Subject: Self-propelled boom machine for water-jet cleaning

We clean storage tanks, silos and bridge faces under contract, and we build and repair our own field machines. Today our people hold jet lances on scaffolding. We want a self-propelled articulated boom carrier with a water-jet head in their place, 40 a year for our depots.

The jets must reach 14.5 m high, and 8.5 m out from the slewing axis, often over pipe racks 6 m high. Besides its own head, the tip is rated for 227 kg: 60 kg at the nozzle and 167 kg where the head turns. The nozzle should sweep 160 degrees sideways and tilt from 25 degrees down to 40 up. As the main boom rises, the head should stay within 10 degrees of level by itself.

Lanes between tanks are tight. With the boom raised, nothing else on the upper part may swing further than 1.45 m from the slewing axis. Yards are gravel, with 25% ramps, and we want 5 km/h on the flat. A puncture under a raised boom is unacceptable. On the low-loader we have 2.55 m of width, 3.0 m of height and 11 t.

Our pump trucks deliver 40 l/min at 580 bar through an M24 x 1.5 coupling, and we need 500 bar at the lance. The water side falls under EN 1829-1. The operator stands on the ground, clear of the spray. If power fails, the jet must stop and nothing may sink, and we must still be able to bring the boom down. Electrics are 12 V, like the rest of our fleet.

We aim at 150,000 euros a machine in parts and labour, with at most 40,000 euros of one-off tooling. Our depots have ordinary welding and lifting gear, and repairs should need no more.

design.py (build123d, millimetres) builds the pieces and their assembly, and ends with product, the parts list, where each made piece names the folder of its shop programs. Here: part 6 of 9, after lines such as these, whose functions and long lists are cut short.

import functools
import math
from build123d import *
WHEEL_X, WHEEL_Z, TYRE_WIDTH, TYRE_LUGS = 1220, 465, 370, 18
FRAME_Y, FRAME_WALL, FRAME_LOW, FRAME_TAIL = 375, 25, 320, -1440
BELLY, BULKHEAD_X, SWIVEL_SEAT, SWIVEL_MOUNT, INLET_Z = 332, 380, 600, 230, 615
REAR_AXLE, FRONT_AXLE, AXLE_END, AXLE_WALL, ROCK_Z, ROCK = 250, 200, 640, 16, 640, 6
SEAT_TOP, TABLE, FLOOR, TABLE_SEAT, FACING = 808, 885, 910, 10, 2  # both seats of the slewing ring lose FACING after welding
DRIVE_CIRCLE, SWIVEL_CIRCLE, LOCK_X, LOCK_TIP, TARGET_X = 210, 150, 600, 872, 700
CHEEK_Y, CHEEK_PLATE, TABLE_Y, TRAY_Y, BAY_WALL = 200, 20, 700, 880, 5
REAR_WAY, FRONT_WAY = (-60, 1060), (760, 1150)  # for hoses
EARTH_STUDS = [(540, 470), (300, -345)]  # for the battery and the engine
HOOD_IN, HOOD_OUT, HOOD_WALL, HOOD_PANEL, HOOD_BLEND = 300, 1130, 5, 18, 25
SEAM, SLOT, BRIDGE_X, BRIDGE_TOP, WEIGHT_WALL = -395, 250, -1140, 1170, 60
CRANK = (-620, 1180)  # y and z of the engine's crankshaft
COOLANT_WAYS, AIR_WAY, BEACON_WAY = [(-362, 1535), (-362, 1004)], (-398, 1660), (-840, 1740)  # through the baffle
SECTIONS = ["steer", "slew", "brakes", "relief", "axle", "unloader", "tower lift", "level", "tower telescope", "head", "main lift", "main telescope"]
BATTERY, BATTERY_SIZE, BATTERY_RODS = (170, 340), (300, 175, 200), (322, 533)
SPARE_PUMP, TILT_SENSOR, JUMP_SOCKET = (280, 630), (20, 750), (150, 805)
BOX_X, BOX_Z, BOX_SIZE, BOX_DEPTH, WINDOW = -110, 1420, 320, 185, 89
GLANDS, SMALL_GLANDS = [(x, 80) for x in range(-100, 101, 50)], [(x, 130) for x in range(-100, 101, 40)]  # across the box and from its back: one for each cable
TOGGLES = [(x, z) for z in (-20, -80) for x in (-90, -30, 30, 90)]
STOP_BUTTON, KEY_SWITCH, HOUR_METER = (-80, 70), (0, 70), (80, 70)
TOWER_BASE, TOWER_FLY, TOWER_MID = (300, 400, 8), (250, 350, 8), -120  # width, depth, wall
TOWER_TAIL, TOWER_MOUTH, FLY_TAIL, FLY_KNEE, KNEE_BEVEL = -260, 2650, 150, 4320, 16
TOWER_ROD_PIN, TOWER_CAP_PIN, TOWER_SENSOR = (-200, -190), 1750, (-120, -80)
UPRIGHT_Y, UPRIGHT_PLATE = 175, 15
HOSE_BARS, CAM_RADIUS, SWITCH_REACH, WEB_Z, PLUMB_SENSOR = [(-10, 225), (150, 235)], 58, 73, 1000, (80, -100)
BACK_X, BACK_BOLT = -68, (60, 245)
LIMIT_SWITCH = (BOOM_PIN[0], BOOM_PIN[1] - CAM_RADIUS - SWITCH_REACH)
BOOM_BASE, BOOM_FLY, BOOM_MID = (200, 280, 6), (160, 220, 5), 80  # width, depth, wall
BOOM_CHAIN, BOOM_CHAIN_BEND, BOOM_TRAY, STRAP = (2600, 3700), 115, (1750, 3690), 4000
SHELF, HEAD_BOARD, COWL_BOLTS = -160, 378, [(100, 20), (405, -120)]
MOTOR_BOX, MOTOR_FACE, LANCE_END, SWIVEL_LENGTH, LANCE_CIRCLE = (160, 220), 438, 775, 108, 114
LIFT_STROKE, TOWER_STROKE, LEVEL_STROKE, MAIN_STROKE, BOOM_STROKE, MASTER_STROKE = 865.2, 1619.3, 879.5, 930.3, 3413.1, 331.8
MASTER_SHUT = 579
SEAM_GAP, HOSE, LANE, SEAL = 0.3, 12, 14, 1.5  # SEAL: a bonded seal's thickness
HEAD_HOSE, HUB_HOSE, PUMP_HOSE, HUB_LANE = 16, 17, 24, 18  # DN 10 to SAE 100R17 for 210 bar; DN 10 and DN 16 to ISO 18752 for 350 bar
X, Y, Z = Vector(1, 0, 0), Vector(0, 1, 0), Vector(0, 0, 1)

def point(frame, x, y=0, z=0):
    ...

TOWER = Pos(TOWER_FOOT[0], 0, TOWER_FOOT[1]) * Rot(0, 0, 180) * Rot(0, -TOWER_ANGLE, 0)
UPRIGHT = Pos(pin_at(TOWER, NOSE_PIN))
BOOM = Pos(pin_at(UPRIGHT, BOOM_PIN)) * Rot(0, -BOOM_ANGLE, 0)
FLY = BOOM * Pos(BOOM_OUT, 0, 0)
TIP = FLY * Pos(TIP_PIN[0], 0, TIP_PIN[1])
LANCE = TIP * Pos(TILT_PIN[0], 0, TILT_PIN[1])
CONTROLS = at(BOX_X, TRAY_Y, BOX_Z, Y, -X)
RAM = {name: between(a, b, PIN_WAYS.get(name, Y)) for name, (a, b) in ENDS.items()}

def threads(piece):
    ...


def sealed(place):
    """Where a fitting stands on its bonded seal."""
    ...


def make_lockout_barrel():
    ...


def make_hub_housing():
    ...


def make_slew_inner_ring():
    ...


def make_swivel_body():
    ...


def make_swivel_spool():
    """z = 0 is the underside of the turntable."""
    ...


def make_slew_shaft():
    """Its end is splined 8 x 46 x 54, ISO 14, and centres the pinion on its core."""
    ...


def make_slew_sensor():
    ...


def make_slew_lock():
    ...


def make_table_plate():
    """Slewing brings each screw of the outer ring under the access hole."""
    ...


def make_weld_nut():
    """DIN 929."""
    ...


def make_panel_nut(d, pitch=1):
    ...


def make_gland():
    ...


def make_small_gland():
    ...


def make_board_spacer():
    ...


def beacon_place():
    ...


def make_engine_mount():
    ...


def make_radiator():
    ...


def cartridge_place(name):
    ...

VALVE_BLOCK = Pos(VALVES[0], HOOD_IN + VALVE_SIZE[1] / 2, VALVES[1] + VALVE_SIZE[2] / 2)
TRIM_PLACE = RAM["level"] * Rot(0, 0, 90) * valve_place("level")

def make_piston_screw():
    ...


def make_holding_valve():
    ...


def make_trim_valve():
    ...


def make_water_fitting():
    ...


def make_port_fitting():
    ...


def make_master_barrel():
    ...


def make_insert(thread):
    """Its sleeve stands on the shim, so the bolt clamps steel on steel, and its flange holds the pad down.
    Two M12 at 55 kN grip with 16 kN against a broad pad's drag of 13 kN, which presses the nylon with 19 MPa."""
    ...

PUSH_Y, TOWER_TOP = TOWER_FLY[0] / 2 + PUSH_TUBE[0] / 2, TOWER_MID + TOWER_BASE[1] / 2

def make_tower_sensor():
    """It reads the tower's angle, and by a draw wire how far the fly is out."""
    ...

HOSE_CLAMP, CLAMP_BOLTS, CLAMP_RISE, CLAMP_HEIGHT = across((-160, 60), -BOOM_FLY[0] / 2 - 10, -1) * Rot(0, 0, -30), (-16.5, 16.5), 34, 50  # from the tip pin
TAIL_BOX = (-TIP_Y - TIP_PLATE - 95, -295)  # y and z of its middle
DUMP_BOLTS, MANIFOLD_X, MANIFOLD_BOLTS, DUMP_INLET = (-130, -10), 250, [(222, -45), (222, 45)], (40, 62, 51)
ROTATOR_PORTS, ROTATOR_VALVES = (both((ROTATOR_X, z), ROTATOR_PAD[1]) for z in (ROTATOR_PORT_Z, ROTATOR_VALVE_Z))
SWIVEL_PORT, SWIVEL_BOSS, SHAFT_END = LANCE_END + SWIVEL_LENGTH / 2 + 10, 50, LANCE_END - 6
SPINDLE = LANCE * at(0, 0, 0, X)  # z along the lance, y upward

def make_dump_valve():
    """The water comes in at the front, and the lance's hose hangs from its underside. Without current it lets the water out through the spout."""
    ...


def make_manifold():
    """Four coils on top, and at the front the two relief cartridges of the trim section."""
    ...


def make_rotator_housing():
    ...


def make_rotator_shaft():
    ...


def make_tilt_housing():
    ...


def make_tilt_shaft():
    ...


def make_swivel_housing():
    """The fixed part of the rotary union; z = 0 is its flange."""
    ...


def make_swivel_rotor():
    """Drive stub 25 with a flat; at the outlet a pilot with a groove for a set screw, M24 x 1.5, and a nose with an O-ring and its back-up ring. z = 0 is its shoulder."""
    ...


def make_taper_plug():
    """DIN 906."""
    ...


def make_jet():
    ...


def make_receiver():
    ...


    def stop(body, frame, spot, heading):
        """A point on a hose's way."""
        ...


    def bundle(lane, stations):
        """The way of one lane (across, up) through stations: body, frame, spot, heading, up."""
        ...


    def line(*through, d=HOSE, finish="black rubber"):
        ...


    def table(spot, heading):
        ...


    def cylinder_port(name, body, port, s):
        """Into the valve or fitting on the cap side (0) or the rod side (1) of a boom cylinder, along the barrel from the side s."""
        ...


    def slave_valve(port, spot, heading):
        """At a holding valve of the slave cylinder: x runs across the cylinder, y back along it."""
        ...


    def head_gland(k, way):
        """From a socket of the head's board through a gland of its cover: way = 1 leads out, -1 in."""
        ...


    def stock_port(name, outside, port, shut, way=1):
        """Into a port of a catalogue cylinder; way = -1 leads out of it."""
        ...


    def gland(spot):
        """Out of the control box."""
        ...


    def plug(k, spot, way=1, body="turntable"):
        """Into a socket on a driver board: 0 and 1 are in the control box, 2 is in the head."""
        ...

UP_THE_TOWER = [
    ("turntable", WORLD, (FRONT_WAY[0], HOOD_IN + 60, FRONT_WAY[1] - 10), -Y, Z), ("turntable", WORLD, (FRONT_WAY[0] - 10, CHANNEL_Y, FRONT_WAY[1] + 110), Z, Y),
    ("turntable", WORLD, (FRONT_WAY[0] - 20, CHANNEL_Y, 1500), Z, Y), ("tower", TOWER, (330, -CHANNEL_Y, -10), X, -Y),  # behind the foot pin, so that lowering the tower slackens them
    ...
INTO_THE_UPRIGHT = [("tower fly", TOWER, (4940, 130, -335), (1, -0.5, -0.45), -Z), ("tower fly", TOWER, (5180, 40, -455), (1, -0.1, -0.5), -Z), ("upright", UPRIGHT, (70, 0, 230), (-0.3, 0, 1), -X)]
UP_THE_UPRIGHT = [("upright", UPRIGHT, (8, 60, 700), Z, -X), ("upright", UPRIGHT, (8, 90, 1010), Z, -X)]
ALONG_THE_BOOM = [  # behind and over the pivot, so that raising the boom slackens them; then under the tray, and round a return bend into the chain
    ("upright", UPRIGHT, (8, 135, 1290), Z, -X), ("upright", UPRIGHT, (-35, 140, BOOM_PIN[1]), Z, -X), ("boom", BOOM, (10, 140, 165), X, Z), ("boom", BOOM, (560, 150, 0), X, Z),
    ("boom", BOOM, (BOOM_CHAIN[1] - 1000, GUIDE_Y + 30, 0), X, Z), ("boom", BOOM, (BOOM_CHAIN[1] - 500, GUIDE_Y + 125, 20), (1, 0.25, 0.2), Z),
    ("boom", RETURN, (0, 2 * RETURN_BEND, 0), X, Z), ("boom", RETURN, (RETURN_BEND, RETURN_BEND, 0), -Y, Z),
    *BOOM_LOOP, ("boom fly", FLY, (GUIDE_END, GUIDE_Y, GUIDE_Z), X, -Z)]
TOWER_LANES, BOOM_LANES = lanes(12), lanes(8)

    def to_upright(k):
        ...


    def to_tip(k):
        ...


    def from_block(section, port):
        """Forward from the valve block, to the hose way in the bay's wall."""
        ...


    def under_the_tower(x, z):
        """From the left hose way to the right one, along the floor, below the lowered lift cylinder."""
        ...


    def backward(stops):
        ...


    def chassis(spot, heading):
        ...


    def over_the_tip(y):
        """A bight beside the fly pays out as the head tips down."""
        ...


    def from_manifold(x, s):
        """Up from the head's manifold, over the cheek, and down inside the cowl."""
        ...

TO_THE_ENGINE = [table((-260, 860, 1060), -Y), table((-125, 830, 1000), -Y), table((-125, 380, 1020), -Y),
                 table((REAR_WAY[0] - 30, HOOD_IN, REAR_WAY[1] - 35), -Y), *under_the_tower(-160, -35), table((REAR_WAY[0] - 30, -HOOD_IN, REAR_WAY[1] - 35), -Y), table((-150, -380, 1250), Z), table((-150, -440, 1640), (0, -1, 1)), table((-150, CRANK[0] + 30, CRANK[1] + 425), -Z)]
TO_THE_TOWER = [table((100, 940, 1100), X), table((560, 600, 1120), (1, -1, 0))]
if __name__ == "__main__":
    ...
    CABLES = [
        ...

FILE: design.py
        line(*from_block("tower lift", 0), table((FRONT_WAY[0] + 35, HOOD_IN, FRONT_WAY[1] - 35), -Y), table((FRONT_WAY[0] + 20, CHEEK_Y, FRONT_WAY[1] - 40), (-0.3, -1, -0.1)), table((700, 90, 1060), (-1, -0.6, 0)), cylinder_port("tower lift", "tower lift barrel", 0, -1)),
        # up the tower: the lift cylinder's rod side feeds the level cylinder, whose rod side returns to the block
        line(*backward([cylinder_port("tower lift", "tower lift barrel", 1, -1)]), stop("tower lift barrel", RAM["tower lift"], (85, 100, 300), -Z), table((640, 100, 1200), (1, 0, -0.3)), table((FRONT_WAY[0] - 30, CHEEK_Y, FRONT_WAY[1] + 15), (0, 1, 0.3)),
             *to_upright(0)[1:], stop("upright", UPRIGHT, (85, -20, 420), Z), stop("level barrel", RAM["level"], (190, -10, 15), -X), cylinder_port("level", "level barrel", 0, -1)),
        line(*from_block("level", 0), *bundle((0, 1.3 * LANE), UP_THE_TOWER + INTO_THE_UPRIGHT), stop("upright", UPRIGHT, (150, 90, 410), (1, 0.3, 0.6)), stop("level barrel", sealed(TRIM_PLACE), (-16, 0, 21), X), d=8),
        line(*from_block("tower lift", 1), *to_upright(1), stop("upright", UPRIGHT, (90, 25, 420), (0.3, 0, 1)),
             *[stop("level barrel", RAM["level"], (x, y, z), Z) for x, y, z in ((105, 45, 200), (102, 10, 800))], cylinder_port("level", "level barrel", 1, -1)),
        *[line(*from_block("tower telescope", port), *bundle(TOWER_LANES[10 + port], UP_THE_TOWER), stop("tower fly", TOWER, (4850, 140 + LANE * port, -305), (1, -0.8, -0.3)), stop("tower fly", TOWER, (4850, 85 - LANE * port, -410), (-0.3, -0.1, -1)),
               stop("tower fly", TOWER, (4650, 85 - LANE * port, -370), (-1, 0, 0.45)), stop("tower fly", TOWER, (4250, 85 - LANE * port, -255), -X), stop("tower fly", TOWER, (3480 - 300 * port, 45 + 26 * port, -262), -X),
               *([stop("tower fly", RAM["tower telescope"], spot, Z) for spot in ((-80, -71, 1000), (-85, -60, 1600))] if port else []), cylinder_port("tower telescope", "tower fly", port, -1)) for port in (0, 1)],
        *[line(*from_block("main lift", port), *to_upright(2 + port), stop("upright", UPRIGHT, (240, -110 - LANE * port, 630), (0.35, 0, 1)), stop("upright", UPRIGHT, (330, -110 - LANE * port, 830), (0.8, 0.1, 0.8)),
               *([stop("main lift barrel", RAM["main lift"], (x, y, z), Z) for x, y, z in ((62, 45, 250), (68, 0, 950))] if port else []), cylinder_port("main lift", "main lift barrel", port, -1)) for port in (0, 1)],
        # along the main boom
        *[line(*from_block("main telescope", port), *to_tip(port), stop("boom fly", TIP, (-625, 115, 190 + LANE * port), (0.3, -1, -0.5)), stop("boom fly", TIP, (-620 + 20 * port, 66, 60), -Z), stop("boom fly", TIP, (-760, 62, -45 - LANE * port), -X),
               stop("boom fly", FLY, (3800 - 3490 * port, 30 + 25 * port, 10), -X), cylinder_port("main telescope", "boom fly", port, -1)) for port in (0, 1)],
        *[line(stock_port("master", 101.6, port, MASTER_SHUT - 2, -1), *([] if port else [stop("upright", UPRIGHT, (135, 90, 990), Z)]), stop("upright", UPRIGHT, (60, 115, 1300 + 50 * port), (-0.3 - port, 0.3, 1)),
               *bundle(BOOM_LANES[6 + port], ALONG_THE_BOOM[1:]), stop("boom fly", TIP, (-610 + 50 * port, 90, 225), (0.3, -1, -0.2)),
               *([stop("boom fly", TIP, (-520, 40, 120), (0.5, -0.1, -1)), slave_valve(1, (0, 16, 27), -Y)] if port else [slave_valve(0, (0, 0, 44), -Z)])) for port in (0, 1)],
        *[line(slave_valve(port, (16 * s, 0, 27), X * s), slave_valve(port, (34 * s, -70 * s, 12), -Y * s), slave_valve(1 - port, (34 * s, 70 * s, 12), -Y * s), slave_valve(1 - port, (16 * s, 0, 12), -X * s), d=6)
          for port, s in ((0, 1), (1, -1))],
        *[line(*from_block("head", port), *to_tip(2 + port), *over_the_tip(18 + 36 * port), stop("tip", TIP, (137, 18 + 36 * port, -67), -Z), stop("tip", TIP, (MANIFOLD_X - 45, 18 + 36 * port, SHELF + 25), X), d=HEAD_HOSE) for port in (0, 1)],
        *[line(stop("boom fly", TIP, (-610 + 50 * port, 104, 225), X), *over_the_tip(-30 - 30 * port), stop("tip", TIP, (150, -30 - 30 * port, -70), -Z),
               stop("tip", TIP, (MANIFOLD_X - 45, -30 - 30 * port, SHELF + 25), X), d=8) for port in (0, 1)],
        # water
        line(chassis((FRAME_TAIL + 60, 0, INLET_Z), X), chassis((REAR_AXLE / 2 - WHEEL_X, 0, INLET_Z), X), chassis((-BULKHEAD_X - 30, 200, 545), (1, 0, -0.2)), chassis((-130, 85, 450), (1, -0.7, 0)),
             chassis((0, 0, SWIVEL_SEAT - SEAL - 22), Z), d=13),
        line(table((25, 43, FLOOR + 13), (0.6, 1, 0)), table((190, 130, FLOOR + 35), X), table((620, 110, FLOOR + 40), X), table((765, 110, 1060), (0.1, 0.3, 1)), table((FRONT_WAY[0] + 10, CHEEK_Y, FRONT_WAY[1] + 20), (0, 1, 0.7)),
             *to_tip(4)[1:], stop("boom fly", TIP, (-500, 118, 192), (1, -0.65, -0.1)), stop("boom fly", TIP, (-322, -58, 168), (1, -0.85, -0.4)),
             *[stop("boom fly", TIP * HOSE_CLAMP, (x, 0, CLAMP_RISE), X) for x in (-20, 20)],
             # past the tip pin and round a free bend inside the cowl, which stays over R100 from one end of the head's pitch to the other
             stop("tip", TIP, (15, -126, -5), (1, 0, -0.4)), stop("tip", TIP, (160, -129, -99), (1, 0, -1)), stop("tip", TIP, (200, -131, -197), -Z), stop("tip", TIP, (160, -134, -295), (-1, 0, -1)),
             stop("tip", TIP * Pos(0, TAIL_BOX[0], TAIL_BOX[1] - 91), DUMP_INLET, -X), d=13),
        line(stop("tip", TIP, (sum(DUMP_BOLTS) / 2, TAIL_BOX[0], TAIL_BOX[1] - 109), -Z), stop("tip", TIP, (-45, -180, -700), (0.22, 0.05, -1)), stop("arm", TIP, (180, -140, -1080), (1, 0.1, -0.9)),
             stop("arm", TIP, (620, -90, -1210), (1, 0.1, 0)), stop("lance", TIP, (1230, -40, -1010), (1, 0.1, 0.75)), stop("lance", SPINDLE, (0, -SWIVEL_BOSS - SEAL - 22, SWIVEL_PORT), Y), d=22),
        # the whip check, from the tail box to the hanging hose
        line(stop("tip", TIP, (-330, TAIL_BOX[0], TAIL_BOX[1] - 95), (1, 0, -1)), stop("tip", TIP, (-72, -190, -590), (1, 0, -0.6)), d=8, finish="steel"),
        # in the head
        *[line(*from_manifold(MANIFOLD_X, s), stop("tip", TIP, point(sealed(port), 0, 0, 15) + Z * 9, -Z), finish="yellow rubber") for s, port in zip((1, -1), ROTATOR_PORTS)],
        *[line(*from_manifold(x, 1), stop("arm", TIP, (520, 110, -470 + x / 8), X), stop("arm", LANCE, (-48, x / 4 - 5, -52), X), finish="yellow rubber") for x in (217, 283)],
        *[line(*from_manifold(x, -1), stop("arm", TIP, (520, -135, -540 + x / 3), X), stop("arm", LANCE, (0, -140, x / 4 - 130), X), stop("lance", LANCE, (MOTOR_BOX[0], x / 2 - 140, -78), X),
               stop("lance", LANCE, (MOTOR_FACE - 110, x / 2 - 125, -52), X), finish="yellow rubber") for x in (217, 283)],

        # battery cables, and the engine's earth strap
        line(table((BATTERY[0] + 30, BATTERY[1] + 30, FLOOR + 218), Z), table((90, 330, 1160), (-1, 0, -0.4)), table((REAR_WAY[0] + 25, HOOD_IN - 20, REAR_WAY[1] + 25), -Y), *under_the_tower(-85, 25), table((REAR_WAY[0] + 25, -HOOD_IN, REAR_WAY[1] + 25), -Y),
             table((-20, -480, 935), -Y), table((-20, -740, 935), -Y), table((-40, -830, 1080), Z), table((30, CRANK[0] - 180, CRANK[1] + 30), X), d=16, finish="red rubber"),
        line(table((BATTERY[0] + 270, BATTERY[1] + 30, FLOOR + 218), Z), table((520, 440, 1170), (1, 0.5, -0.5)), table((*EARTH_STUDS[0], FLOOR + 6), -Z), d=16),
        line(table((200, CRANK[0] + 135, CRANK[1] - 70), Y), table((280, -375, 1030), (0.5, 0.5, -1)), table((*EARTH_STUDS[1], FLOOR + 6), -Z), d=16),
        line(table((BATTERY[0] + 66, BATTERY[1] + 40, FLOOR + 224), Y), table((210, 520, 1150), (-0.3, 1, 0)), table((SPARE_PUMP[0] - 100, SPARE_PUMP[1] - 15, FLOOR + 121), -Z), d=16, finish="red rubber"),
        line(table((SPARE_PUMP[0] - 20, SPARE_PUMP[1] - 15, FLOOR + 121), Z), table((350, 520, 1190), (1, -1, 0)), table((BATTERY[0] + 270, BATTERY[1] + 30, FLOOR + 218), -Z), d=16),
        line(table((JUMP_SOCKET[0] - 16, JUMP_SOCKET[1] - 52, FLOOR + 18), -Y), table((150, 700, 1000), Z), table((SPARE_PUMP[0] - 100, SPARE_PUMP[1] - 15, FLOOR + 121), -Z), d=16, finish="red rubber"),
        line(table((JUMP_SOCKET[0] + 16, JUMP_SOCKET[1] - 52, FLOOR + 18), -Y), table((235, 705, 1000), Z), table((SPARE_PUMP[0] - 20, SPARE_PUMP[1] - 15, FLOOR + 121), -Z), d=16),
        # from the control box: supply, valve coils, sensors, engine and beacon, and the CAN harness to the head
        line(stop("turntable", CONTROLS, (95, 0, 55), Z), *gland(GLANDS[3]), table((-100, 960, 1130), X), table((150, 800, 1150), (0.3, -1, 0)),
             table((BATTERY[0] + 94, BATTERY[1] + 40, FLOOR + 224), -Y), d=10),
        *[line(stop("turntable", CONTROLS, (95, 10 - 20 * k, 55), Z), plug(k, (63, 15)), d=6, finish="red rubber") for k in (0, 1)],
        *[line(stop("turntable", CONTROLS, (*spot, BOX_DEPTH - 45), -Z), stop("turntable", CONTROLS, (85, 12, 55), -Z), d=4) for spot in (STOP_BUTTON, KEY_SWITCH)],
        line(stop("turntable", CONTROLS, (*HOUR_METER, BOX_DEPTH - 35), -Z), stop("turntable", CONTROLS, (105, 12, 55), -Z), d=4),
        *[line(stop("turntable", CONTROLS, (x, z, BOX_DEPTH - 27), -Z), plug(k // 3, (30 + 7.6 * (k % 3), -35)), d=3) for k, (x, z) in enumerate(TOGGLES[:6])],
        line(stop("turntable", CONTROLS, (*TOGGLES[6], BOX_DEPTH - 27), -Z), *gland(SMALL_GLANDS[0]), table((70, 880, 1060), (0.5, -1, -0.5)), table((SPARE_PUMP[0] - 100, SPARE_PUMP[1] + 40, FLOOR + 66), -Y), d=4),
        line(stop("turntable", CONTROLS, (*TOGGLES[7], BOX_DEPTH - 27), -Z), *gland(SMALL_GLANDS[5]), *TO_THE_ENGINE, d=3),
        line(plug(0, (-46, -35), -1), stop("turntable", CONTROLS, (-100, 0, 50), -Y), plug(1, (-54, -35)), d=4),
        *[line(plug(k, (-38, 35), -1), *gland(GLANDS[k]), table((120, 930 - 20 * k, 1150), (1, -0.5, 0)),
               *[stop("turntable", VALVE_BLOCK * cartridge_place(name), (0, 0, 124), X) for name in SECTIONS[k::2]], d=11) for k in (0, 1)],
        line(plug(0, (-54, -35), -1), *gland(SMALL_GLANDS[1]), table((60, 880, 1060), (0.5, -1, -0.5)), table((*TILT_SENSOR, FLOOR + 45), -Z), d=6),
        line(stop("turntable", CONTROLS, (100, -12, 55), Z), *gland(GLANDS[4]), *TO_THE_ENGINE, d=10),
        line(table((-120, CRANK[0] + 30, CRANK[1] + 425), Z), table((260, CRANK[0] + 30, CRANK[1] + 450), X), table((460, CRANK[0], CRANK[1] + 120), -Z), d=6),
        line(table((-200, CRANK[0] - 30, CRANK[1] + 425), Z), *[table((SEAM + x, *BEACON_WAY), -X) for x in (10, -6)], stop("turntable", beacon_place(), (0, 0, -WEIGHT_WALL - 8), Z), stop("turntable", beacon_place(), (0, 0, -18), Z), d=6),
        line(plug(1, (-46, -35), -1), *gland(GLANDS[2]), *TO_THE_TOWER, *to_tip(5), *over_the_tip(-20),
             stop("tip", TIP, (290, 10, 15), X), *head_gland(0, -1), d=11),
        line(plug(0, (-44, -35), -1), *gland(SMALL_GLANDS[2]), *TO_THE_TOWER, *bundle((0, 0), UP_THE_TOWER + INTO_THE_UPRIGHT + UP_THE_UPRIGHT), stop("upright", UPRIGHT, (50, -10, 1110), -Y), stop("upright", UPRIGHT, (*PLUMB_SENSOR, WEB_Z + 55), -Z), d=6),
        line(plug(0, (-50, -35), -1), *gland(SMALL_GLANDS[3]), *TO_THE_TOWER, table((FRONT_WAY[0], HOOD_IN, FRONT_WAY[1] - 45), -Y), table((FRONT_WAY[0], CHEEK_Y, FRONT_WAY[1] - 45), -Y), table((TARGET_X, 0, FLOOR + 40), -Z), d=6),
        *[line(stop("upright", UPRIGHT, (8, 90, 1030), Z), stop("upright", UPRIGHT, (LIMIT_SWITCH[0], s * (UPRIGHT_Y - 10), LIMIT_SWITCH[1] - 36), Z), d=6) for s in (1, -1)],
        line(stop("upright", UPRIGHT, (8, 110, 980), -Z), *[stop("upright", UPRIGHT, (BACK_X + 17.5, BACK_BOLT[0] + 24, BACK_BOLT[1] + z), -Z) for z in (15, -15)],
             stop("upright", UPRIGHT, (0, 120, 175), (1, 0.4, 0)), stop("upright", UPRIGHT, (130, 145, 420), (1, 0, 1)), stop("level barrel", sealed(TRIM_PLACE), (-17, 0, 52), X), d=6),
        line(*head_gland(1, 1), stop("tip", TIP, (315, -35, -5), -X), stop("tip", TIP, (MANIFOLD_X + 24, -25, SHELF + 125), -Z), d=6),
        line(*head_gland(2, 1), stop("tip", TIP, (290, -60, 40), (-0.8, -1, 0)), *[stop("tip", TIP, (245, -110, z), -Z) for z in (-10, -250)],
             stop("tip", TIP, (190, -170, -305), (-1, -0.3, 0)), stop("tip", TIP, (45, -170, TAIL_BOX[1] + 10), -X),
             stop("tip", TIP, (-45, TAIL_BOX[0], TAIL_BOX[1] + 40), -X), d=6),
        line(*head_gland(3, 1), stop("tip", TIP, (408, 0, -35), Y), stop("tip", TIP, (410, 95, -40), (0.3, 1, -0.3)), stop("tip", TIP, (440, 126, -200), -Z), stop("arm", TIP, (620, 150, -420), X), stop("lance", LANCE, (200, 150, 60), (1, 0, 0.6)),
             stop("lance", LANCE, (MOTOR_FACE - 35, 12, MOTOR_BOX[1] / 2 + 30), -Y), d=6),
        line(plug(1, (-50, -35), -1), *gland(SMALL_GLANDS[4]), *TO_THE_TOWER, *bundle(TOWER_LANES[9], UP_THE_TOWER[:3]), stop("tower", TOWER, (260, -190, TOWER_TOP), (0.2, 1, 0.4)), stop("tower", TOWER, (255, -90, TOWER_TOP + 10), Y),
             stop("tower", TOWER, (130, 115, TOWER_TOP + 5), -X),
             stop("tower", TOWER, (TOWER_TAIL, 115, TOWER_TOP + 5), -X), stop("tower", TOWER, (TOWER_TAIL - 45, 115, 20), -Z), stop("tower", TOWER, (TOWER_SENSOR[0] - 50, 115, TOWER_SENSOR[1]), X), d=6),
        line(*[stop(body, TOWER, (x, 121, TOWER_MID + 10), X) for body, x in (("tower", TOWER_SENSOR[0] + 50), ("tower fly", FLY_TAIL + TOWER_STROKE))], d=1, finish="steel"),
        # the strap round the boom, and its loose end
        line(*[stop("boom", BOOM, (STRAP + 0.25 * (BOOM_MID - z), y, z), way) for y, z, way in ((0, -68, -Y), (-84, -68, -Y), (-108, -44, Z), (-108, 204, Z), (-84, 228, Y), (84, 228, Y), (108, 204, -Z), (108, -44, -Z), (84, -68, -Y), (10, -68, -Y))], d=8, finish="black fabric"),
        line(stop("boom", BOOM, (STRAP + 30, -110, -40), (1, 0, 0.3)), stop("boom", BOOM, (STRAP + 190, -110, 40), (1, 0, 0.6)), d=8, finish="black fabric"),
    ]

    product = {
        "name": "Boom-mounted surface treatment manipulator",
        "yearly": 40,
        "pieces": {
            "Belly plate": {"folder": "belly_plate", "material": "structural steel S355", "finish": "#e2491c paint"},
            "Bulkhead": {"folder": "bulkhead", "material": "structural steel S355", "finish": "#e2491c paint"},
            "Swivel lug": {"folder": "swivel_lug", "material": "structural steel S355", "finish": "#e2491c paint"},
            "Frame side": {"folder": "frame_side", "material": "structural steel S355", "finish": "#e2491c paint"},
            "Rear axle": {"folder": "rear_axle", "material": "structural steel S355", "finish": "#e2491c paint"},
            "Tail plate": {"folder": "tail_plate", "material": "structural steel S355", "finish": "#e2491c paint"},
            "Front plate": {"folder": "front_plate", "material": "structural steel S355", "finish": "#e2491c paint"},
            "Nose gusset": {"folder": "nose_gusset", "material": "structural steel S355", "finish": "#e2491c paint"},
            "Outer gusset": {"folder": "outer_gusset", "material": "structural steel S355", "finish": "#e2491c paint"},
            "Nose plate": {"folder": "nose_plate", "material": "structural steel S355", "finish": "#e2491c paint"},
            "Deck": {"folder": "deck", "material": "structural steel S355", "finish": "#e2491c paint"},
            "Tail deck": {"folder": "tail_deck", "material": "structural steel S355", "finish": "#e2491c paint"},
            "Bearing seat": {"folder": "bearing_seat", "material": "structural steel S355", "finish": "#e2491c paint"},
            "Lock socket": {"folder": "lock_socket", "material": "structural steel S355", "finish": "#e2491c paint"},
            "Slew target": {"folder": "slew_target", "material": "structural steel S355", "finish": "#e2491c paint"},
            "Hub plate": {"folder": "hub_plate", "material": "structural steel S355", "finish": "#e2491c paint"},
            "Front axle": {"folder": "front_axle", "material": "structural steel S355", "finish": "#e2491c paint"},
            "Axle lug": {"folder": "axle_lug", "material": "structural steel S355", "finish": "#e2491c paint"},
            "Boss 100x65x228": {"folder": "boss_100x65x228", "material": "structural steel S355", "finish": "#e2491c paint"},
            "Yoke": {"folder": "yoke", "material": "structural steel S355", "finish": "#e2491c paint"},
            "Steer bracket": {"folder": "steer_bracket", "material": "structural steel S355", "finish": "#e2491c paint"},
            "Bush 60x60": {"bought": "composite bush 60 x 65 x 60", "material": "phosphor bronze", "finish": "bronze", "grams": 180},
            "Bush 40x30": {"bought": "composite bush 40 x 45 x 30", "material": "phosphor bronze", "finish": "bronze", "grams": 60},
            "Pin 60x270": {"folder": "pin_60x270", "material": "alloy steel 42CrMo4", "finish": "zinc steel"},
            "Keeper": {"bought": "banjo keeper pin 10 mm", "material": "steel C45", "finish": "zinc steel"},
            "Bolt M10x20": {"bought": "ISO4017 M10x20"},
            "Knuckle plate": {"folder": "knuckle_plate", "material": "structural steel S355", "finish": "#e2491c paint"},
            "Knuckle ear": {"folder": "knuckle_ear", "material": "structural steel S355", "finish": "#e2491c paint"},
            "Steering arm": {"folder": "steering_arm", "material": "structural steel S355", "finish": "#e2491c paint"},
            "Boss 56x30x20": {"folder": "boss_56x30x20", "material": "structural steel S355", "finish": "#e2491c paint"},
            "Thrust washer": {"bought": "bronze thrust washer 40 x 70", "material": "phosphor bronze", "finish": "bronze"},
            "Clevis pin 40x57": {"folder": "clevis_pin_40x57", "material": "alloy steel 42CrMo4", "finish": "zinc steel"},
            "Circlip 40": {"bought": "circlip DIN 471, 40 mm", "material": "spring steel", "finish": "blackened steel", "flexible": True},
            "Tie rod": {"folder": "tie_rod", "material": "structural steel S355", "finish": "#e2491c paint"},
            "Steer barrel": {"bought": "hydraulic cylinder 63.5 x 31.8 x 273", "material": "steel C45", "finish": "black paint", "grams": 7000},
            "Steer rod": {"bought": "hydraulic cylinder 63.5 x 31.8 x 273", "material": "steel C45", "finish": "chrome", "grams": 3800},
            "Clevis pin 30x96": {"folder": "clevis_pin_30x96", "material": "alloy steel 42CrMo4", "finish": "zinc steel"},
            "Circlip 30": {"bought": "circlip DIN 471, 30 mm", "material": "spring steel", "finish": "blackened steel", "flexible": True},
            "Clevis pin 30x156.5": {"folder": "clevis_pin_30x156_5", "material": "alloy steel 42CrMo4", "finish": "zinc steel"},
            "Lockout barrel": {"bought": "axle lockout cylinder 88.9 x 63.5 x 98", "material": "steel C45", "finish": "black paint", "grams": 12000, "threads": threads(make_lockout_barrel())},
            "Lockout ram": {"bought": "axle lockout cylinder 88.9 x 63.5 x 98", "material": "steel C45", "finish": "chrome", "grams": 4000},
            "Bolt M16x40": {"bought": "ISO4017 M16x40"},
            "Hub spindle": {"bought": "hydraulic wheel drive: piston motor 22 cm3, 345 bar, disc brake and 43:1 planetary hub", "material": "ductile iron", "finish": "black paint", "grams": 38000},
            "Hub housing": {"bought": "hydraulic wheel drive: piston motor 22 cm3, 345 bar, disc brake and 43:1 planetary hub", "material": "ductile iron", "finish": "black paint", "grams": 42000, "threads": threads(make_hub_housing())},
            "Screw M16x40": {"bought": "ISO4762 M16x40"},
            "Rim": {"bought": "foam-filled wheel 14-17.5", "material": "mild steel S235", "finish": "#8f8a86 paint", "grams": 36000},
            "Tyre": {"bought": "foam-filled wheel 14-17.5", "material": "rubber NR", "finish": "black rubber", "grams": 150000},
            "Nut M16": {"bought": "ISO4032 M16"},
            "Swivel mount": {"bought": "rubber mount 80 x 90, M12", "material": "rubber EPDM", "finish": "black rubber", "grams": 900, "threads": threads(make_engine_mount())},
            "Swivel bridge": {"folder": "swivel_bridge", "material": "structural steel S355", "finish": "#e2491c paint"},
            "Nut M12": {"bought": "ISO4032 M12"},
            "Swivel body": {"bought": "centre swivel, 7 oil ports 345 bar and a stainless water passage 700 bar", "material": "steel C45", "finish": "black paint", "grams": 18000, "threads": threads(make_swivel_body())},
            "Swivel spool": {"bought": "centre swivel, 7 oil ports 345 bar and a stainless water passage 700 bar", "material": "steel C45", "finish": "black paint", "grams": 14000, "threads": threads(make_swivel_spool())},
            "Bolt M10x30": {"bought": "ISO4017 M10x30"},
            "Bonded seal": {"bought": "bonded seal M14, stainless with an NBR lip, 700 bar", "material": "stainless steel 316", "finish": "steel"},
            "Water fitting": {"bought": "stainless hose fitting M14 x 1.5, 800 bar", "material": "stainless steel 316", "finish": "steel", "grams": 50, "threads": threads(make_water_fitting())},
            "Water inlet": {"bought": "water inlet 800 bar: hose coupling M24 x 1.5, strainer 100 micron and safety valve set to 640 bar", "material": "stainless steel 316", "finish": "steel", "grams": 3000},
            "Flow divider": {"bought": "traction manifold: three 50:50 flow divider-combiners with bypass orifices for cornering, 130 l/min, 345 bar", "material": "ductile iron", "finish": "zinc steel", "grams": 14000},
            "Slew outer ring": {"bought": "ball slewing ring, outside teeth, module 6, 140 teeth", "material": "alloy steel 42CrMo4", "finish": "blackened steel", "grams": 66000},
            "Slew inner ring": {"bought": "ball slewing ring, outside teeth, module 6, 140 teeth", "material": "alloy steel 42CrMo4", "finish": "steel", "grams": 62000, "threads": threads(make_slew_inner_ring())},
            "Screw M16x65": {"bought": "ISO4762 M16x65"},
            "Table plate": {"folder": "table_plate", "material": "structural steel S355", "finish": "#34302e paint", "threads": threads(make_table_plate())},
            "Table seat": {"folder": "table_seat", "material": "structural steel S355", "finish": "#34302e paint"},
            "Lift foot": {"folder": "lift_foot", "material": "structural steel S355", "finish": "#d8c77e paint"},
            "Table cheek": {"folder": "table_cheek", "material": "structural steel S355", "finish": "#d8c77e paint"},
            "Table front": {"folder": "table_front", "material": "structural steel S355", "finish": "#d8c77e paint"},
            "Engine tray": {"folder": "engine_tray", "material": "structural steel S355", "finish": "#34302e paint"},
            "Tank tray": {"folder": "tank_tray", "material": "structural steel S355", "finish": "#34302e paint"},
            "Battery frame": {"folder": "battery_frame", "material": "structural steel S355", "finish": "#34302e paint"},
            "Engine wall": {"folder": "engine_wall", "material": "structural steel S355", "finish": "#34302e paint"},
            "Tank wall": {"folder": "tank_wall", "material": "structural steel S355", "finish": "#34302e paint"},
            "Hinge lug": {"folder": "hinge_lug", "material": "structural steel S355", "finish": "#34302e paint"},
            "Strut lug": {"folder": "strut_lug", "material": "structural steel S355", "finish": "#34302e paint"},
            "Striker": {"folder": "striker", "material": "mild steel S235", "finish": "#34302e paint"},
            "Weld nut": {"bought": "weld nut DIN 929 M8", "material": "mild steel S235", "finish": "#34302e paint", "threads": threads(make_weld_nut())},
            "Control stand": {"folder": "control_stand", "material": "structural steel S355", "finish": "#34302e paint"},
            "Panel post": {"folder": "panel_post", "material": "structural steel S355", "finish": "#34302e paint"},
            "Control box": {"folder": "control_box", "material": "mild steel S235", "finish": "#34302e paint"},
            "Counterweight": {"folder": "counterweight", "material": "cast iron", "finish": "#e2491c paint"},
            "Bolt M20x55": {"bought": "ISO4017 M20x55"},
            "Fuel tank": {"bought": "fuel tank 70 l, full", "material": "HDPE", "finish": "black plastic", "grams": 66000},
            "Slew drive": {"bought": "slew drive: gerotor motor, brake and 50:1 planetary gearbox", "material": "ductile iron", "finish": "black paint", "grams": 42000},
            "Slew shaft": {"bought": "slew drive: gerotor motor, brake and 50:1 planetary gearbox", "material": "steel C45", "finish": "steel", "grams": 4000, "threads": threads(make_slew_shaft())},
            "Screw M12x40": {"bought": "ISO4762 M12x40"},
            "Pinion": {"folder": "pinion", "material": "case-hardening steel 16MnCr5", "finish": "blackened steel"},
            "Pinion washer": {"folder": "pinion_washer", "material": "mild steel S235", "finish": "zinc steel"},
            "Bolt M12x35": {"bought": "ISO4017 M12x35"},
            "Screw M16x70": {"bought": "ISO4762 M16x70"},
            "Screw M10x35": {"bought": "ISO4762 M10x35"},
            "Slew lock": {"bought": "index plunger M36 x 2, pin 25, stroke 30, with rest position", "material": "steel C45", "finish": "zinc steel", "grams": 1100, "threads": threads(make_slew_lock())},
            "Slew sensor": {"bought": "inductive safety sensor M18 x 1, range 8 mm, CAN, 12 V", "material": "stainless steel 304", "finish": "steel", "grams": 120, "threads": threads(make_slew_sensor())},
            "Bolt M10x16": {"bought": "ISO4017 M10x16"},
            "Tower lift barrel": {"folder": "tower_lift_barrel", "material": "structural steel S355", "finish": "black paint"},
            "Tower lift cap": {"folder": "tower_lift_cap", "material": "structural steel S355", "finish": "black paint"},
            "Tower lift eye": {"folder": "tower_lift_eye", "material": "structural steel S355", "finish": "black paint"},
            "Tower lift head ring": {"folder": "tower_lift_head_ring", "material": "structural steel S355", "finish": "black paint"},
            "Bush 60x80": {"bought": "composite bush 60 x 65 x 80", "material": "phosphor bronze", "finish": "bronze", "grams": 240},
            "Tower lift rod": {"folder": "tower_lift_rod", "material": "structural steel S355", "finish": "#3a3a40 chrome"},
            "Tower lift head": {"folder": "tower_lift_head", "material": "steel C45", "finish": "blackened steel"},
            "O-ring 161.1x5": {"bought": "ORING 161.1x5"},
            "Back-up ring 169.1": {"bought": "split back-up ring 161.1 x 169.1 x 1.7", "material": "PTFE", "finish": "white plastic", "flexible": True},
            "Rod wear ring 63.5": {"bought": "guide tape 25 x 1.5 for a rod of 63.5, bronze-filled PTFE, cut from the roll", "material": "PTFE", "finish": "brown plastic", "flexible": True},
            "Rod seal 63.5": {"bought": "U-cup rod seal 63.5 x 73.5 x 9.5, polyurethane, 400 bar", "material": "TPU", "finish": "blue plastic"},
            "Wiper 63.5": {"bought": "wiper 63.5 x 71.5 x 5, polyurethane", "material": "TPU", "finish": "blue plastic"},
            "Tower lift piston": {"folder": "tower_lift_piston", "material": "ductile iron", "finish": "cast iron"},
            "Piston seal 165.1": {"bought": "piston T-seal 165.1 x 153.1 x 9, NBR between two back-up rings, 350 bar", "material": "rubber NBR", "finish": "black rubber"},
            "Piston wear ring 165.1": {"bought": "guide tape 15 x 1.5 for a bore of 165.1, bronze-filled PTFE, cut from the roll", "material": "PTFE", "finish": "brown plastic", "flexible": True},
            "O-ring 61.5x5": {"bought": "ORING 61.5x5"},
            "Piston screw": {"bought": "socket screw M30 x 2 x 75, class 12.9", "material": "alloy steel 42CrMo4", "finish": "blackened steel", "threads": threads(make_piston_screw())},
            "Screw M16x55": {"bought": "ISO4762 M16x55"},
            "Bonded seal M20": {"bought": "bonded seal M20, zinc-plated steel with an NBR lip", "material": "mild steel S235", "finish": "zinc steel"},
            "Holding valve": {"bought": "counterbalance valve with free-flow check, 250 bar, spring room vented", "material": "steel C45", "finish": "black paint", "grams": 450, "threads": threads(make_holding_valve())},
            "Trim valve": {"bought": "2/2 poppet valve, tight both ways without current, 0.8 mm orifice, coil 12 V 20 W", "material": "steel C45", "finish": "black paint", "grams": 500, "threads": threads(make_trim_valve())},
            "Port fitting": {"bought": "elbow fitting M14 x 1.5", "material": "steel C45", "finish": "zinc steel", "grams": 70, "threads": threads(make_port_fitting())},
            "Pin 60x132": {"folder": "pin_60x132", "material": "alloy steel 42CrMo4", "finish": "zinc steel"},
            "Tower fly": {"folder": "tower_fly", "material": "structural steel S355", "finish": "#e2491c paint"},
            "Boss 100x60x84": {"folder": "boss_100x60x84", "material": "structural steel S355", "finish": "#e2491c paint"},
            "Boss 70x40x99": {"folder": "boss_70x40x99", "material": "structural steel S355", "finish": "#e2491c paint"},
            "Nose side": {"folder": "nose_side", "material": "structural steel S355", "finish": "#e2491c paint"},
            "Nose bottom": {"folder": "nose_bottom", "material": "structural steel S355", "finish": "#e2491c paint"},
            "Knee strap": {"folder": "knee_strap", "material": "structural steel S355", "finish": "#e2491c paint"},
            "Nose top": {"folder": "nose_top", "material": "structural steel S355", "finish": "#e2491c paint"},
            "Boss 100x65x348": {"folder": "boss_100x65x348", "material": "structural steel S355", "finish": "#e2491c paint"},
            "Push leg": {"folder": "push_leg", "material": "structural steel S355", "finish": "#e2491c paint"},
            "Push tube": {"folder": "push_tube", "material": "structural steel S355", "finish": "#e2491c paint"},
            "Push bracket": {"folder": "push_bracket", "material": "structural steel S355", "finish": "#e2491c paint"},
            "Bolt M12x20": {"bought": "ISO4017 M12x20"},
            "Tower broad pad": {"folder": "tower_broad_pad", "material": "PA6", "finish": "white plastic"},
            "Tower broad shim": {"folder": "tower_broad_shim", "material": "galvanised steel DX51D", "finish": "zinc steel"},
            "Tower narrow pad": {"folder": "tower_narrow_pad", "material": "PA6", "finish": "white plastic"},
            "Tower narrow shim": {"folder": "tower_narrow_shim", "material": "galvanised steel DX51D", "finish": "zinc steel"},
            "Insert": {"folder": "insert", "material": "steel C45", "finish": "zinc steel", "threads": threads(make_insert(8))},
            "Broad insert": {"folder": "broad_insert", "material": "steel C45", "finish": "zinc steel", "threads": threads(make_insert(12))},
            "Bolt M8x20": {"bought": "ISO4017 M8x20"},
            "Tower telescope barrel": {"folder": "tower_telescope_barrel", "material": "structural steel S355", "finish": "black paint"},
            "Tower steady": {"folder": "tower_steady", "material": "structural steel S355", "finish": "black paint"},
            "Telescope cap": {"folder": "telescope_cap", "material": "structural steel S355", "finish": "black paint"},
            "Telescope eye": {"folder": "telescope_eye", "material": "structural steel S355", "finish": "black paint"},
            "Telescope head ring": {"folder": "telescope_head_ring", "material": "structural steel S355", "finish": "black paint"},
            "Bush 40x50": {"bought": "composite bush 40 x 45 x 50", "material": "phosphor bronze", "finish": "bronze", "grams": 100},
            "Tower telescope rod": {"folder": "tower_telescope_rod", "material": "structural steel S355", "finish": "#3a3a40 chrome"},
            "Telescope head": {"folder": "telescope_head", "material": "steel C45", "finish": "blackened steel"},
            "O-ring 72.2x5": {"bought": "ORING 72.2x5"},
            "Back-up ring 80.2": {"bought": "split back-up ring 72.2 x 80.2 x 1.7", "material": "PTFE", "finish": "white plastic", "flexible": True},
            "Rod wear ring 50.8": {"bought": "guide tape 25 x 1.5 for a rod of 50.8, bronze-filled PTFE, cut from the roll", "material": "PTFE", "finish": "brown plastic", "flexible": True},
            "Rod seal 50.8": {"bought": "U-cup rod seal 50.8 x 60.8 x 9.5, polyurethane, 400 bar", "material": "TPU", "finish": "blue plastic"},
            "Wiper 50.8": {"bought": "wiper 50.8 x 58.8 x 5, polyurethane", "material": "TPU", "finish": "blue plastic"},
            "Telescope piston": {"folder": "telescope_piston", "material": "ductile iron", "finish": "cast iron"},
            "Piston seal 76.2": {"bought": "piston T-seal 76.2 x 64.2 x 9, NBR between two back-up rings, 350 bar", "material": "rubber NBR", "finish": "black rubber"},
            "Piston wear ring 76.2": {"bought": "guide tape 9.7 x 1.5 for a bore of 76.2, bronze-filled PTFE, cut from the roll", "material": "PTFE", "finish": "brown plastic", "flexible": True},
            "O-ring 48.8x5": {"bought": "ORING 48.8x5"},
            "Screw M16x60": {"bought": "ISO4762 M16x60"},
            "Screw M8x35": {"bought": "ISO4762 M8x35"},
            "Grooved pin 40x250": {"folder": "grooved_pin_40x250", "material": "alloy steel 42CrMo4", "finish": "zinc steel"},
            "Tower base": {"folder": "tower_base", "material": "structural steel S355", "finish": "#d8c77e paint"},
            "Boss 100x65x398": {"folder": "boss_100x65x398", "material": "structural steel S355", "finish": "#d8c77e paint"},
            "Boss 70x40x124": {"folder": "boss_70x40x124", "material": "structural steel S355", "finish": "#d8c77e paint"},
            "Tower collar": {"folder": "tower_collar", "material": "structural steel S355", "finish": "#d8c77e paint"},
            "Lift cheek": {"folder": "lift_cheek", "material": "structural steel S355", "finish": "#d8c77e paint"},
            "Boss 100x60x109": {"folder": "boss_100x60x109", "material": "structural steel S355", "finish": "#d8c77e paint"},
            "Tower tray": {"folder": "tower_tray", "material": "structural steel S355", "finish": "#d8c77e paint"},
            "Grooved pin 40x300": {"folder": "grooved_pin_40x300", "material": "alloy steel 42CrMo4", "finish": "zinc steel"},
            "Tower sensor": {"bought": "draw-wire length and angle sensor, 2 m, CAN, 12 V", "material": "aluminium 6061-T6", "finish": "black paint", "grams": 900, "threads": threads(make_tower_sensor())},
            "Pin 60x440": {"folder": "pin_60x440", "material": "alloy steel 42CrMo4", "finish": "zinc steel"},
            "Pin 60x330": {"folder": "pin_60x330", "material": "alloy steel 42CrMo4", "finish": "zinc steel"},
            "Level barrel": {"folder": "level_barrel", "material": "structural steel S355", "finish": "black paint"},
            "Level cap": {"folder": "level_cap", "material": "structural steel S355", "finish": "black paint"},
            "Level eye": {"folder": "level_eye", "material": "structural steel S355", "finish": "black paint"},
            "Level head ring": {"folder": "level_head_ring", "material": "structural steel S355", "finish": "black paint"},
            "Level rod": {"folder": "level_rod", "material": "structural steel S355", "finish": "#3a3a40 chrome"},
            "Level head": {"folder": "level_head", "material": "steel C45", "finish": "blackened steel"},
            "O-ring 148.4x5": {"bought": "ORING 148.4x5"},
            "Back-up ring 156.4": {"bought": "split back-up ring 148.4 x 156.4 x 1.7", "material": "PTFE", "finish": "white plastic", "flexible": True},
            "Rod wear ring 76.2": {"bought": "guide tape 25 x 1.5 for a rod of 76.2, bronze-filled PTFE, cut from the roll", "material": "PTFE", "finish": "brown plastic", "flexible": True},
            "Rod seal 76.2": {"bought": "U-cup rod seal 76.2 x 86.2 x 9.5, polyurethane, 400 bar", "material": "TPU", "finish": "blue plastic"},
            "Wiper 76.2": {"bought": "wiper 76.2 x 84.2 x 5, polyurethane", "material": "TPU", "finish": "blue plastic"},
            "Level piston": {"folder": "level_piston", "material": "ductile iron", "finish": "cast iron"},
            "Piston seal 152.4": {"bought": "piston T-seal 152.4 x 140.4 x 9, NBR between two back-up rings, 350 bar", "material": "rubber NBR", "finish": "black rubber"},
            "Piston wear ring 152.4": {"bought": "guide tape 15 x 1.5 for a bore of 152.4, bronze-filled PTFE, cut from the roll", "material": "PTFE", "finish": "brown plastic", "flexible": True},
            "O-ring 74.2x5": {"bought": "ORING 74.2x5"},
            "Screw M12x50": {"bought": "ISO4762 M12x50"},
            "Grooved pin 60x250": {"folder": "grooved_pin_60x250", "material": "alloy steel 42CrMo4", "finish": "zinc steel"},
            "Circlip 60": {"bought": "circlip DIN 471, 60 mm", "material": "spring steel", "finish": "blackened steel", "flexible": True},
            "Upright side": {"folder": "upright_side", "material": "structural steel S355", "finish": "#d8c77e paint"},
            "Boss 100x60x134": {"folder": "boss_100x60x134", "material": "structural steel S355", "finish": "#d8c77e paint"},
            "Boss 90x50x144": {"folder": "boss_90x50x144", "material": "structural steel S355", "finish": "#d8c77e paint"},
            "Boss 80x30x154": {"folder": "boss_80x30x154", "material": "structural steel S355", "finish": "#d8c77e paint"},
            "Upright back": {"folder": "upright_back", "material": "structural steel S355", "finish": "#d8c77e paint"},
            "Upright web": {"folder": "upright_web", "material": "structural steel S355", "finish": "#d8c77e paint"},
            "Foot web": {"folder": "foot_web", "material": "structural steel S355", "finish": "#d8c77e paint"},
            "Pin 60x380": {"folder": "pin_60x380", "material": "alloy steel 42CrMo4", "finish": "zinc steel"},
            "Hose bar": {"folder": "hose_bar", "material": "mild steel S235", "finish": "zinc steel"},
            "Cable clip": {"bought": "P-clip DIN 3016, 6 mm, rubber-lined", "material": "mild steel S235", "finish": "zinc steel"},
            "Nut M10": {"bought": "ISO4032 M10"},
            "Limit switch": {"bought": "roller plunger limit switch 12 V", "material": "zinc", "finish": "black paint", "grams": 180},
            "Switch plunger": {"bought": "roller plunger limit switch 12 V", "material": "steel C45", "finish": "steel", "grams": 20},
            "Screw M5x30": {"bought": "ISO4762 M5x30"},
            "Upright sensor": {"bought": "inclination sensor 10 degrees, CAN, 12 V", "material": "PA6-GF30", "finish": "black plastic", "grams": 200},
            "Screw M6x12": {"bought": "ISO4762 M6x12"},
            "Main lift barrel": {"folder": "main_lift_barrel", "material": "structural steel S355", "finish": "black paint"},
            "Main lift cap": {"folder": "main_lift_cap", "material": "structural steel S355", "finish": "black paint"},
            "Main lift eye": {"folder": "main_lift_eye", "material": "structural steel S355", "finish": "black paint"},
            "Main lift head ring": {"folder": "main_lift_head_ring", "material": "structural steel S355", "finish": "black paint"},
            "Bush 50x60": {"bought": "composite bush 50 x 55 x 60", "material": "phosphor bronze", "finish": "bronze", "grams": 150},
            "Main lift rod": {"folder": "main_lift_rod", "material": "structural steel S355", "finish": "#3a3a40 chrome"},
            "Main lift head": {"folder": "main_lift_head", "material": "steel C45", "finish": "blackened steel"},
            "O-ring 97.6x5": {"bought": "ORING 97.6x5"},
            "Back-up ring 105.6": {"bought": "split back-up ring 97.6 x 105.6 x 1.7", "material": "PTFE", "finish": "white plastic", "flexible": True},
            "Main lift piston": {"folder": "main_lift_piston", "material": "ductile iron", "finish": "cast iron"},
            "Piston seal 101.6": {"bought": "piston T-seal 101.6 x 89.6 x 9, NBR between two back-up rings, 350 bar", "material": "rubber NBR", "finish": "black rubber"},
            "Piston wear ring 101.6": {"bought": "guide tape 9.7 x 1.5 for a bore of 101.6, bronze-filled PTFE, cut from the roll", "material": "PTFE", "finish": "brown plastic", "flexible": True},
            "Screw M20x60": {"bought": "ISO4762 M20x60"},
            "Screw M12x45": {"bought": "ISO4762 M12x45"},
            "Pin 50x380": {"folder": "pin_50x380", "material": "alloy steel 42CrMo4", "finish": "zinc steel"},
            "Master barrel": {"bought": "hydraulic cylinder 88.9 x 38.1 x 332", "material": "steel C45", "finish": "black paint", "grams": 11000, "threads": threads(make_master_barrel())},
            "Master rod": {"bought": "hydraulic cylinder 88.9 x 38.1 x 332", "material": "steel C45", "finish": "chrome", "grams": 5500},
            "Pin 30x380": {"folder": "pin_30x380", "material": "alloy steel 42CrMo4", "finish": "zinc steel"},
            "Boom fly": {"folder": "boom_fly", "material": "structural steel S355", "finish": "#e2491c paint"},
            "Boss 60x40x54": {"folder": "boss_60x40x54", "material": "structural steel S355", "finish": "#e2491c paint"},
            "Tip side": {"folder": "tip_side", "material": "structural steel S355", "finish": "#e2491c paint"},
            "Boss 56x30x59": {"folder": "boss_56x30x59", "material": "structural steel S355", "finish": "#e2491c paint"},
            "Tip top": {"folder": "tip_top", "material": "structural steel S355", "finish": "#e2491c paint"},
            "Boss 70x45x180": {"folder": "boss_70x45x180", "material": "structural steel S355", "finish": "#e2491c paint"},
            "Guide block": {"folder": "guide_block", "material": "structural steel S355", "finish": "#e2491c paint"},
            "Guide tube": {"folder": "guide_tube", "material": "structural steel S355", "finish": "#e2491c paint"},
            "Boom broad pad": {"folder": "boom_broad_pad", "material": "PA6", "finish": "white plastic"},
            "Boom broad shim": {"folder": "boom_broad_shim", "material": "galvanised steel DX51D", "finish": "zinc steel"},
            "Boom narrow pad": {"folder": "boom_narrow_pad", "material": "PA6", "finish": "white plastic"},
            "Boom narrow shim": {"folder": "boom_narrow_shim", "material": "galvanised steel DX51D", "finish": "zinc steel"},
            "Bolt M8x16": {"bought": "ISO4017 M8x16"},
            "Main telescope barrel": {"folder": "main_telescope_barrel", "material": "structural steel S355", "finish": "black paint"},
            "Barrel steady": {"folder": "barrel_steady", "material": "structural steel S355", "finish": "black paint"},
            "Main telescope rod": {"folder": "main_telescope_rod", "material": "structural steel S355", "finish": "#3a3a40 chrome"},
            "Grooved pin 40x160": {"folder": "grooved_pin_40x160", "material": "alloy steel 42CrMo4", "finish": "zinc steel"},
            "Boom base": {"folder": "boom_base", "material": "structural steel S355", "finish": "#d8c77e paint"},
            "Boss 90x65x348": {"folder": "boss_90x65x348", "material": "structural steel S355", "finish": "#d8c77e paint"},
            "Switch cam": {"folder": "switch_cam", "material": "structural steel S355", "finish": "#d8c77e paint"},
            "Boss 70x40x74": {"folder": "boss_70x40x74", "material": "structural steel S355", "finish": "#d8c77e paint"},
            "Boom collar": {"folder": "boom_collar", "material": "structural steel S355", "finish": "#d8c77e paint"},
            "Boom doubler": {"folder": "boom_doubler", "material": "structural steel S355", "finish": "#d8c77e paint"},
            "Main lug": {"folder": "main_lug", "material": "structural steel S355", "finish": "#d8c77e paint"},
            "Master doubler": {"folder": "master_doubler", "material": "structural steel S355", "finish": "#d8c77e paint"},
            "Master lug": {"folder": "master_lug", "material": "structural steel S355", "finish": "#d8c77e paint"},
            "Boom tray": {"folder": "boom_tray", "material": "structural steel S355", "finish": "#d8c77e paint"},
            "Long hanger": {"folder": "long_hanger", "material": "structural steel S355", "finish": "#9a9aa8 paint"},
            "Short hanger": {"folder": "short_hanger", "material": "structural steel S355", "finish": "#9a9aa8 paint"},
            "Grooved pin 40x200": {"folder": "grooved_pin_40x200", "material": "alloy steel 42CrMo4", "finish": "zinc steel"},
            "Pin 50x106": {"folder": "pin_50x106", "material": "alloy steel 42CrMo4", "finish": "zinc steel"},
            "Pin 30x72": {"folder": "pin_30x72", "material": "alloy steel 42CrMo4", "finish": "zinc steel"},
            "Pin 30x180": {"folder": "pin_30x180", "material": "alloy steel 42CrMo4", "finish": "zinc steel"},
            "Hose clamp": {"bought": "hose clamp DIN 3015-2, 13 mm, with spacer", "material": "aluminium 6061-T6", "finish": "black paint"},
            "Bolt M10x60": {"bought": "ISO4017 M10x60"},
            "Tip cheek": {"folder": "tip_cheek", "material": "structural steel S355", "finish": "#34302e paint"},
            "Boss 56x30x70": {"folder": "boss_56x30x70", "material": "structural steel S355", "finish": "#34302e paint"},
            "Shelf": {"folder": "shelf", "material": "structural steel S355", "finish": "#34302e paint"},
            "Cowl post": {"folder": "cowl_post", "material": "structural steel S355", "finish": "#34302e paint"},
            "Tail box": {"folder": "tail_box", "material": "structural steel S355", "finish": "#e6c417 paint"},
            "Tail cap": {"folder": "tail_cap", "material": "structural steel S355", "finish": "#e6c417 paint"},
            "Pin 40x206": {"folder": "pin_40x206", "material": "alloy steel 42CrMo4", "finish": "zinc steel"},
            "Pin 30x206": {"folder": "pin_30x206", "material": "alloy steel 42CrMo4", "finish": "zinc steel"},
            "Dump valve": {"bought": "water dump valve 800 bar, solenoid 12 V 20 W", "material": "stainless steel 316", "finish": "steel", "grams": 5000, "threads": threads(make_dump_valve())},
            "Rotator housing": {"bought": "helical rotary actuator, 180 degrees, 1700 N m, with two counterbalance cartridges", "material": "steel C45", "finish": "#2c3a32 paint", "grams": 20000, "threads": threads(make_rotator_housing())},
            "Rotator shaft": {"bought": "helical rotary actuator, 180 degrees, 1700 N m, with two counterbalance cartridges", "material": "steel C45", "finish": "black paint", "grams": 9000, "threads": threads(make_rotator_shaft())},
            "Manifold": {"bought": "valve manifold, 4 proportional sections, 12 V 20 W coils, two work-port reliefs 210 bar", "material": "aluminium 6061-T6", "finish": "aluminium", "grams": 4800, "threads": threads(make_manifold())},
            "Screw M8x25": {"bought": "ISO4762 M8x25"},
            "Board spacer": {"bought": "hexagon spacer M3 x 10, male and female", "material": "brass C360", "finish": "brass", "threads": threads(make_board_spacer())},
            "Driver board": {"folder": "driver_board", "material": "FR4", "finish": "green plastic"},
            "Screw M3x6": {"bought": "ISO4762 M3x6"},
            "Cover gasket": {"folder": "cover_gasket", "material": "rubber EPDM", "finish": "black rubber"},
            "Board cover": {"folder": "board_cover", "material": "PA12", "finish": "black plastic"},
            "Gland": {"bought": "cable gland M20 x 1.5 with sealing ring, IP68, for 6 to 13 mm", "material": "PA6", "finish": "grey plastic", "threads": threads(make_gland())},
            "Gland nut": {"bought": "lock nut M20 x 1.5", "material": "brass C360", "finish": "steel", "threads": threads(make_panel_nut(20, 1.5))},

            "Small gland": {"bought": "cable gland M12 x 1.5 with sealing ring, IP68, for 3 to 6.5 mm", "material": "PA6", "finish": "grey plastic", "threads": threads(make_small_gland())},
            "Small gland nut": {"bought": "lock nut M12 x 1.5", "material": "brass C360", "finish": "brass", "threads": threads(make_panel_nut(12, 1.5))},
            "Screw M5x16": {"bought": "ISO4762 M5x16"},
            "Cowl roof": {"folder": "cowl_roof", "material": "steel DC01", "finish": "#e6c417 paint"},
            "Cowl side": {"folder": "cowl_side", "material": "steel DC01", "finish": "#e6c417 paint"},
            "Support arm": {"folder": "support_arm", "material": "structural steel S355", "finish": "#e6c417 paint"},
            "Pedestal": {"folder": "pedestal", "material": "structural steel S355", "finish": "#e6c417 paint"},
            "Pedestal top": {"folder": "pedestal_top", "material": "structural steel S355", "finish": "#e6c417 paint"},
            "Guard": {"folder": "guard", "material": "mild steel S235", "finish": "#e6c417 paint"},
            "Tilt housing": {"bought": "helical rotary actuator, 90 degrees, 930 N m, with two counterbalance cartridges", "material": "steel C45", "finish": "#3a2430 paint", "grams": 11000, "threads": threads(make_tilt_housing())},
            "Tilt shaft": {"bought": "helical rotary actuator, 90 degrees, 930 N m, with two counterbalance cartridges", "material": "steel C45", "finish": "black paint", "grams": 5500, "threads": threads(make_tilt_shaft())},
            "Screw M10x25": {"bought": "ISO4762 M10x25"},
            "Motor box": {"folder": "motor_box", "material": "structural steel S355", "finish": "#e6c417 paint"},
            "Motor plate": {"folder": "motor_plate", "material": "structural steel S355", "finish": "#e6c417 paint"},
            "Lance arm": {"folder": "lance_arm", "material": "structural steel S355", "finish": "#e6c417 paint"},
            "Lance tube": {"folder": "lance_tube", "material": "structural steel S355", "finish": "black paint"},
            "Lance flange": {"folder": "lance_flange", "material": "structural steel S355", "finish": "black paint"},
            "Spin motor": {"bought": "gerotor motor 50 cm3, shaft 25", "material": "cast iron", "finish": "black paint", "grams": 5200},
            "Spin shaft": {"bought": "gerotor motor 50 cm3, shaft 25", "material": "steel C45", "finish": "steel", "grams": 700},
            "Screw M12x30": {"bought": "ISO4762 M12x30", "material": "stainless steel 316", "finish": "steel"},
            "Nozzle shaft": {"folder": "nozzle_shaft", "material": "stainless steel 316", "finish": "steel"},
            "Set screw M8x10": {"bought": "ISO4026 M8x10", "material": "stainless steel 316", "finish": "steel"},
            "Swivel housing": {"bought": "rotary union for water, 700 bar, 1000 rpm, carbide face seals, bearings behind lip seals", "material": "stainless steel 316", "finish": "blackened steel", "grams": 4500, "threads": threads(make_swivel_housing())},
            "Swivel rotor": {"bought": "rotary union for water, 700 bar, 1000 rpm, carbide face seals, bearings behind lip seals", "material": "stainless steel 420", "finish": "steel", "grams": 1400, "threads": threads(make_swivel_rotor())},
            "Screw M8x30": {"bought": "ISO4762 M8x30", "material": "stainless steel 316", "finish": "steel"},
            "O-ring 10.5x2": {"bought": "O-ring 10.5 x 2, NBR 90 Shore A", "material": "rubber NBR", "finish": "black rubber"},
            "Back-up ring 14": {"bought": "scarf-cut back-up ring 10.8 x 14 x 1.4, glass-filled PTFE, 700 bar", "material": "PTFE", "finish": "white plastic", "flexible": True},
            "Nozzle head": {"folder": "nozzle_head", "material": "stainless steel 316", "finish": "blackened steel"},
            "Bonded seal M10": {"bought": "bonded seal M10, stainless with an NBR lip, 700 bar", "material": "stainless steel 316", "finish": "steel"},
            "Jet": {"bought": "water jet nozzle 1.2 mm, M10 x 1", "material": "stainless steel 316", "finish": "steel", "threads": threads(make_jet())},
            "Taper plug": {"bought": "taper plug DIN 906 M8 x 1, stainless", "material": "stainless steel 316", "finish": "steel", "threads": threads(make_taper_plug())},
            "Receiver": {"bought": "radio receiver with aerial, CAN, 12 V 2 W", "material": "PA6-GF30", "finish": "grey plastic", "grams": 500, "threads": threads(make_receiver())},
            "Screw M10x30": {"bought": "ISO4762 M10x30"},
            "Grommet 130": {"bought": "rubber grommet 130 x 5", "material": "rubber EPDM", "finish": "black rubber"},
            "Grommet 140": {"bought": "rubber grommet 140 x 5", "material": "rubber EPDM", "finish": "black rubber"},
            "Radiator": {"bought": "radiator with its cap", "material": "aluminium 6061-T6", "finish": "black paint", "grams": 28000, "threads": threads(make_radiator())},
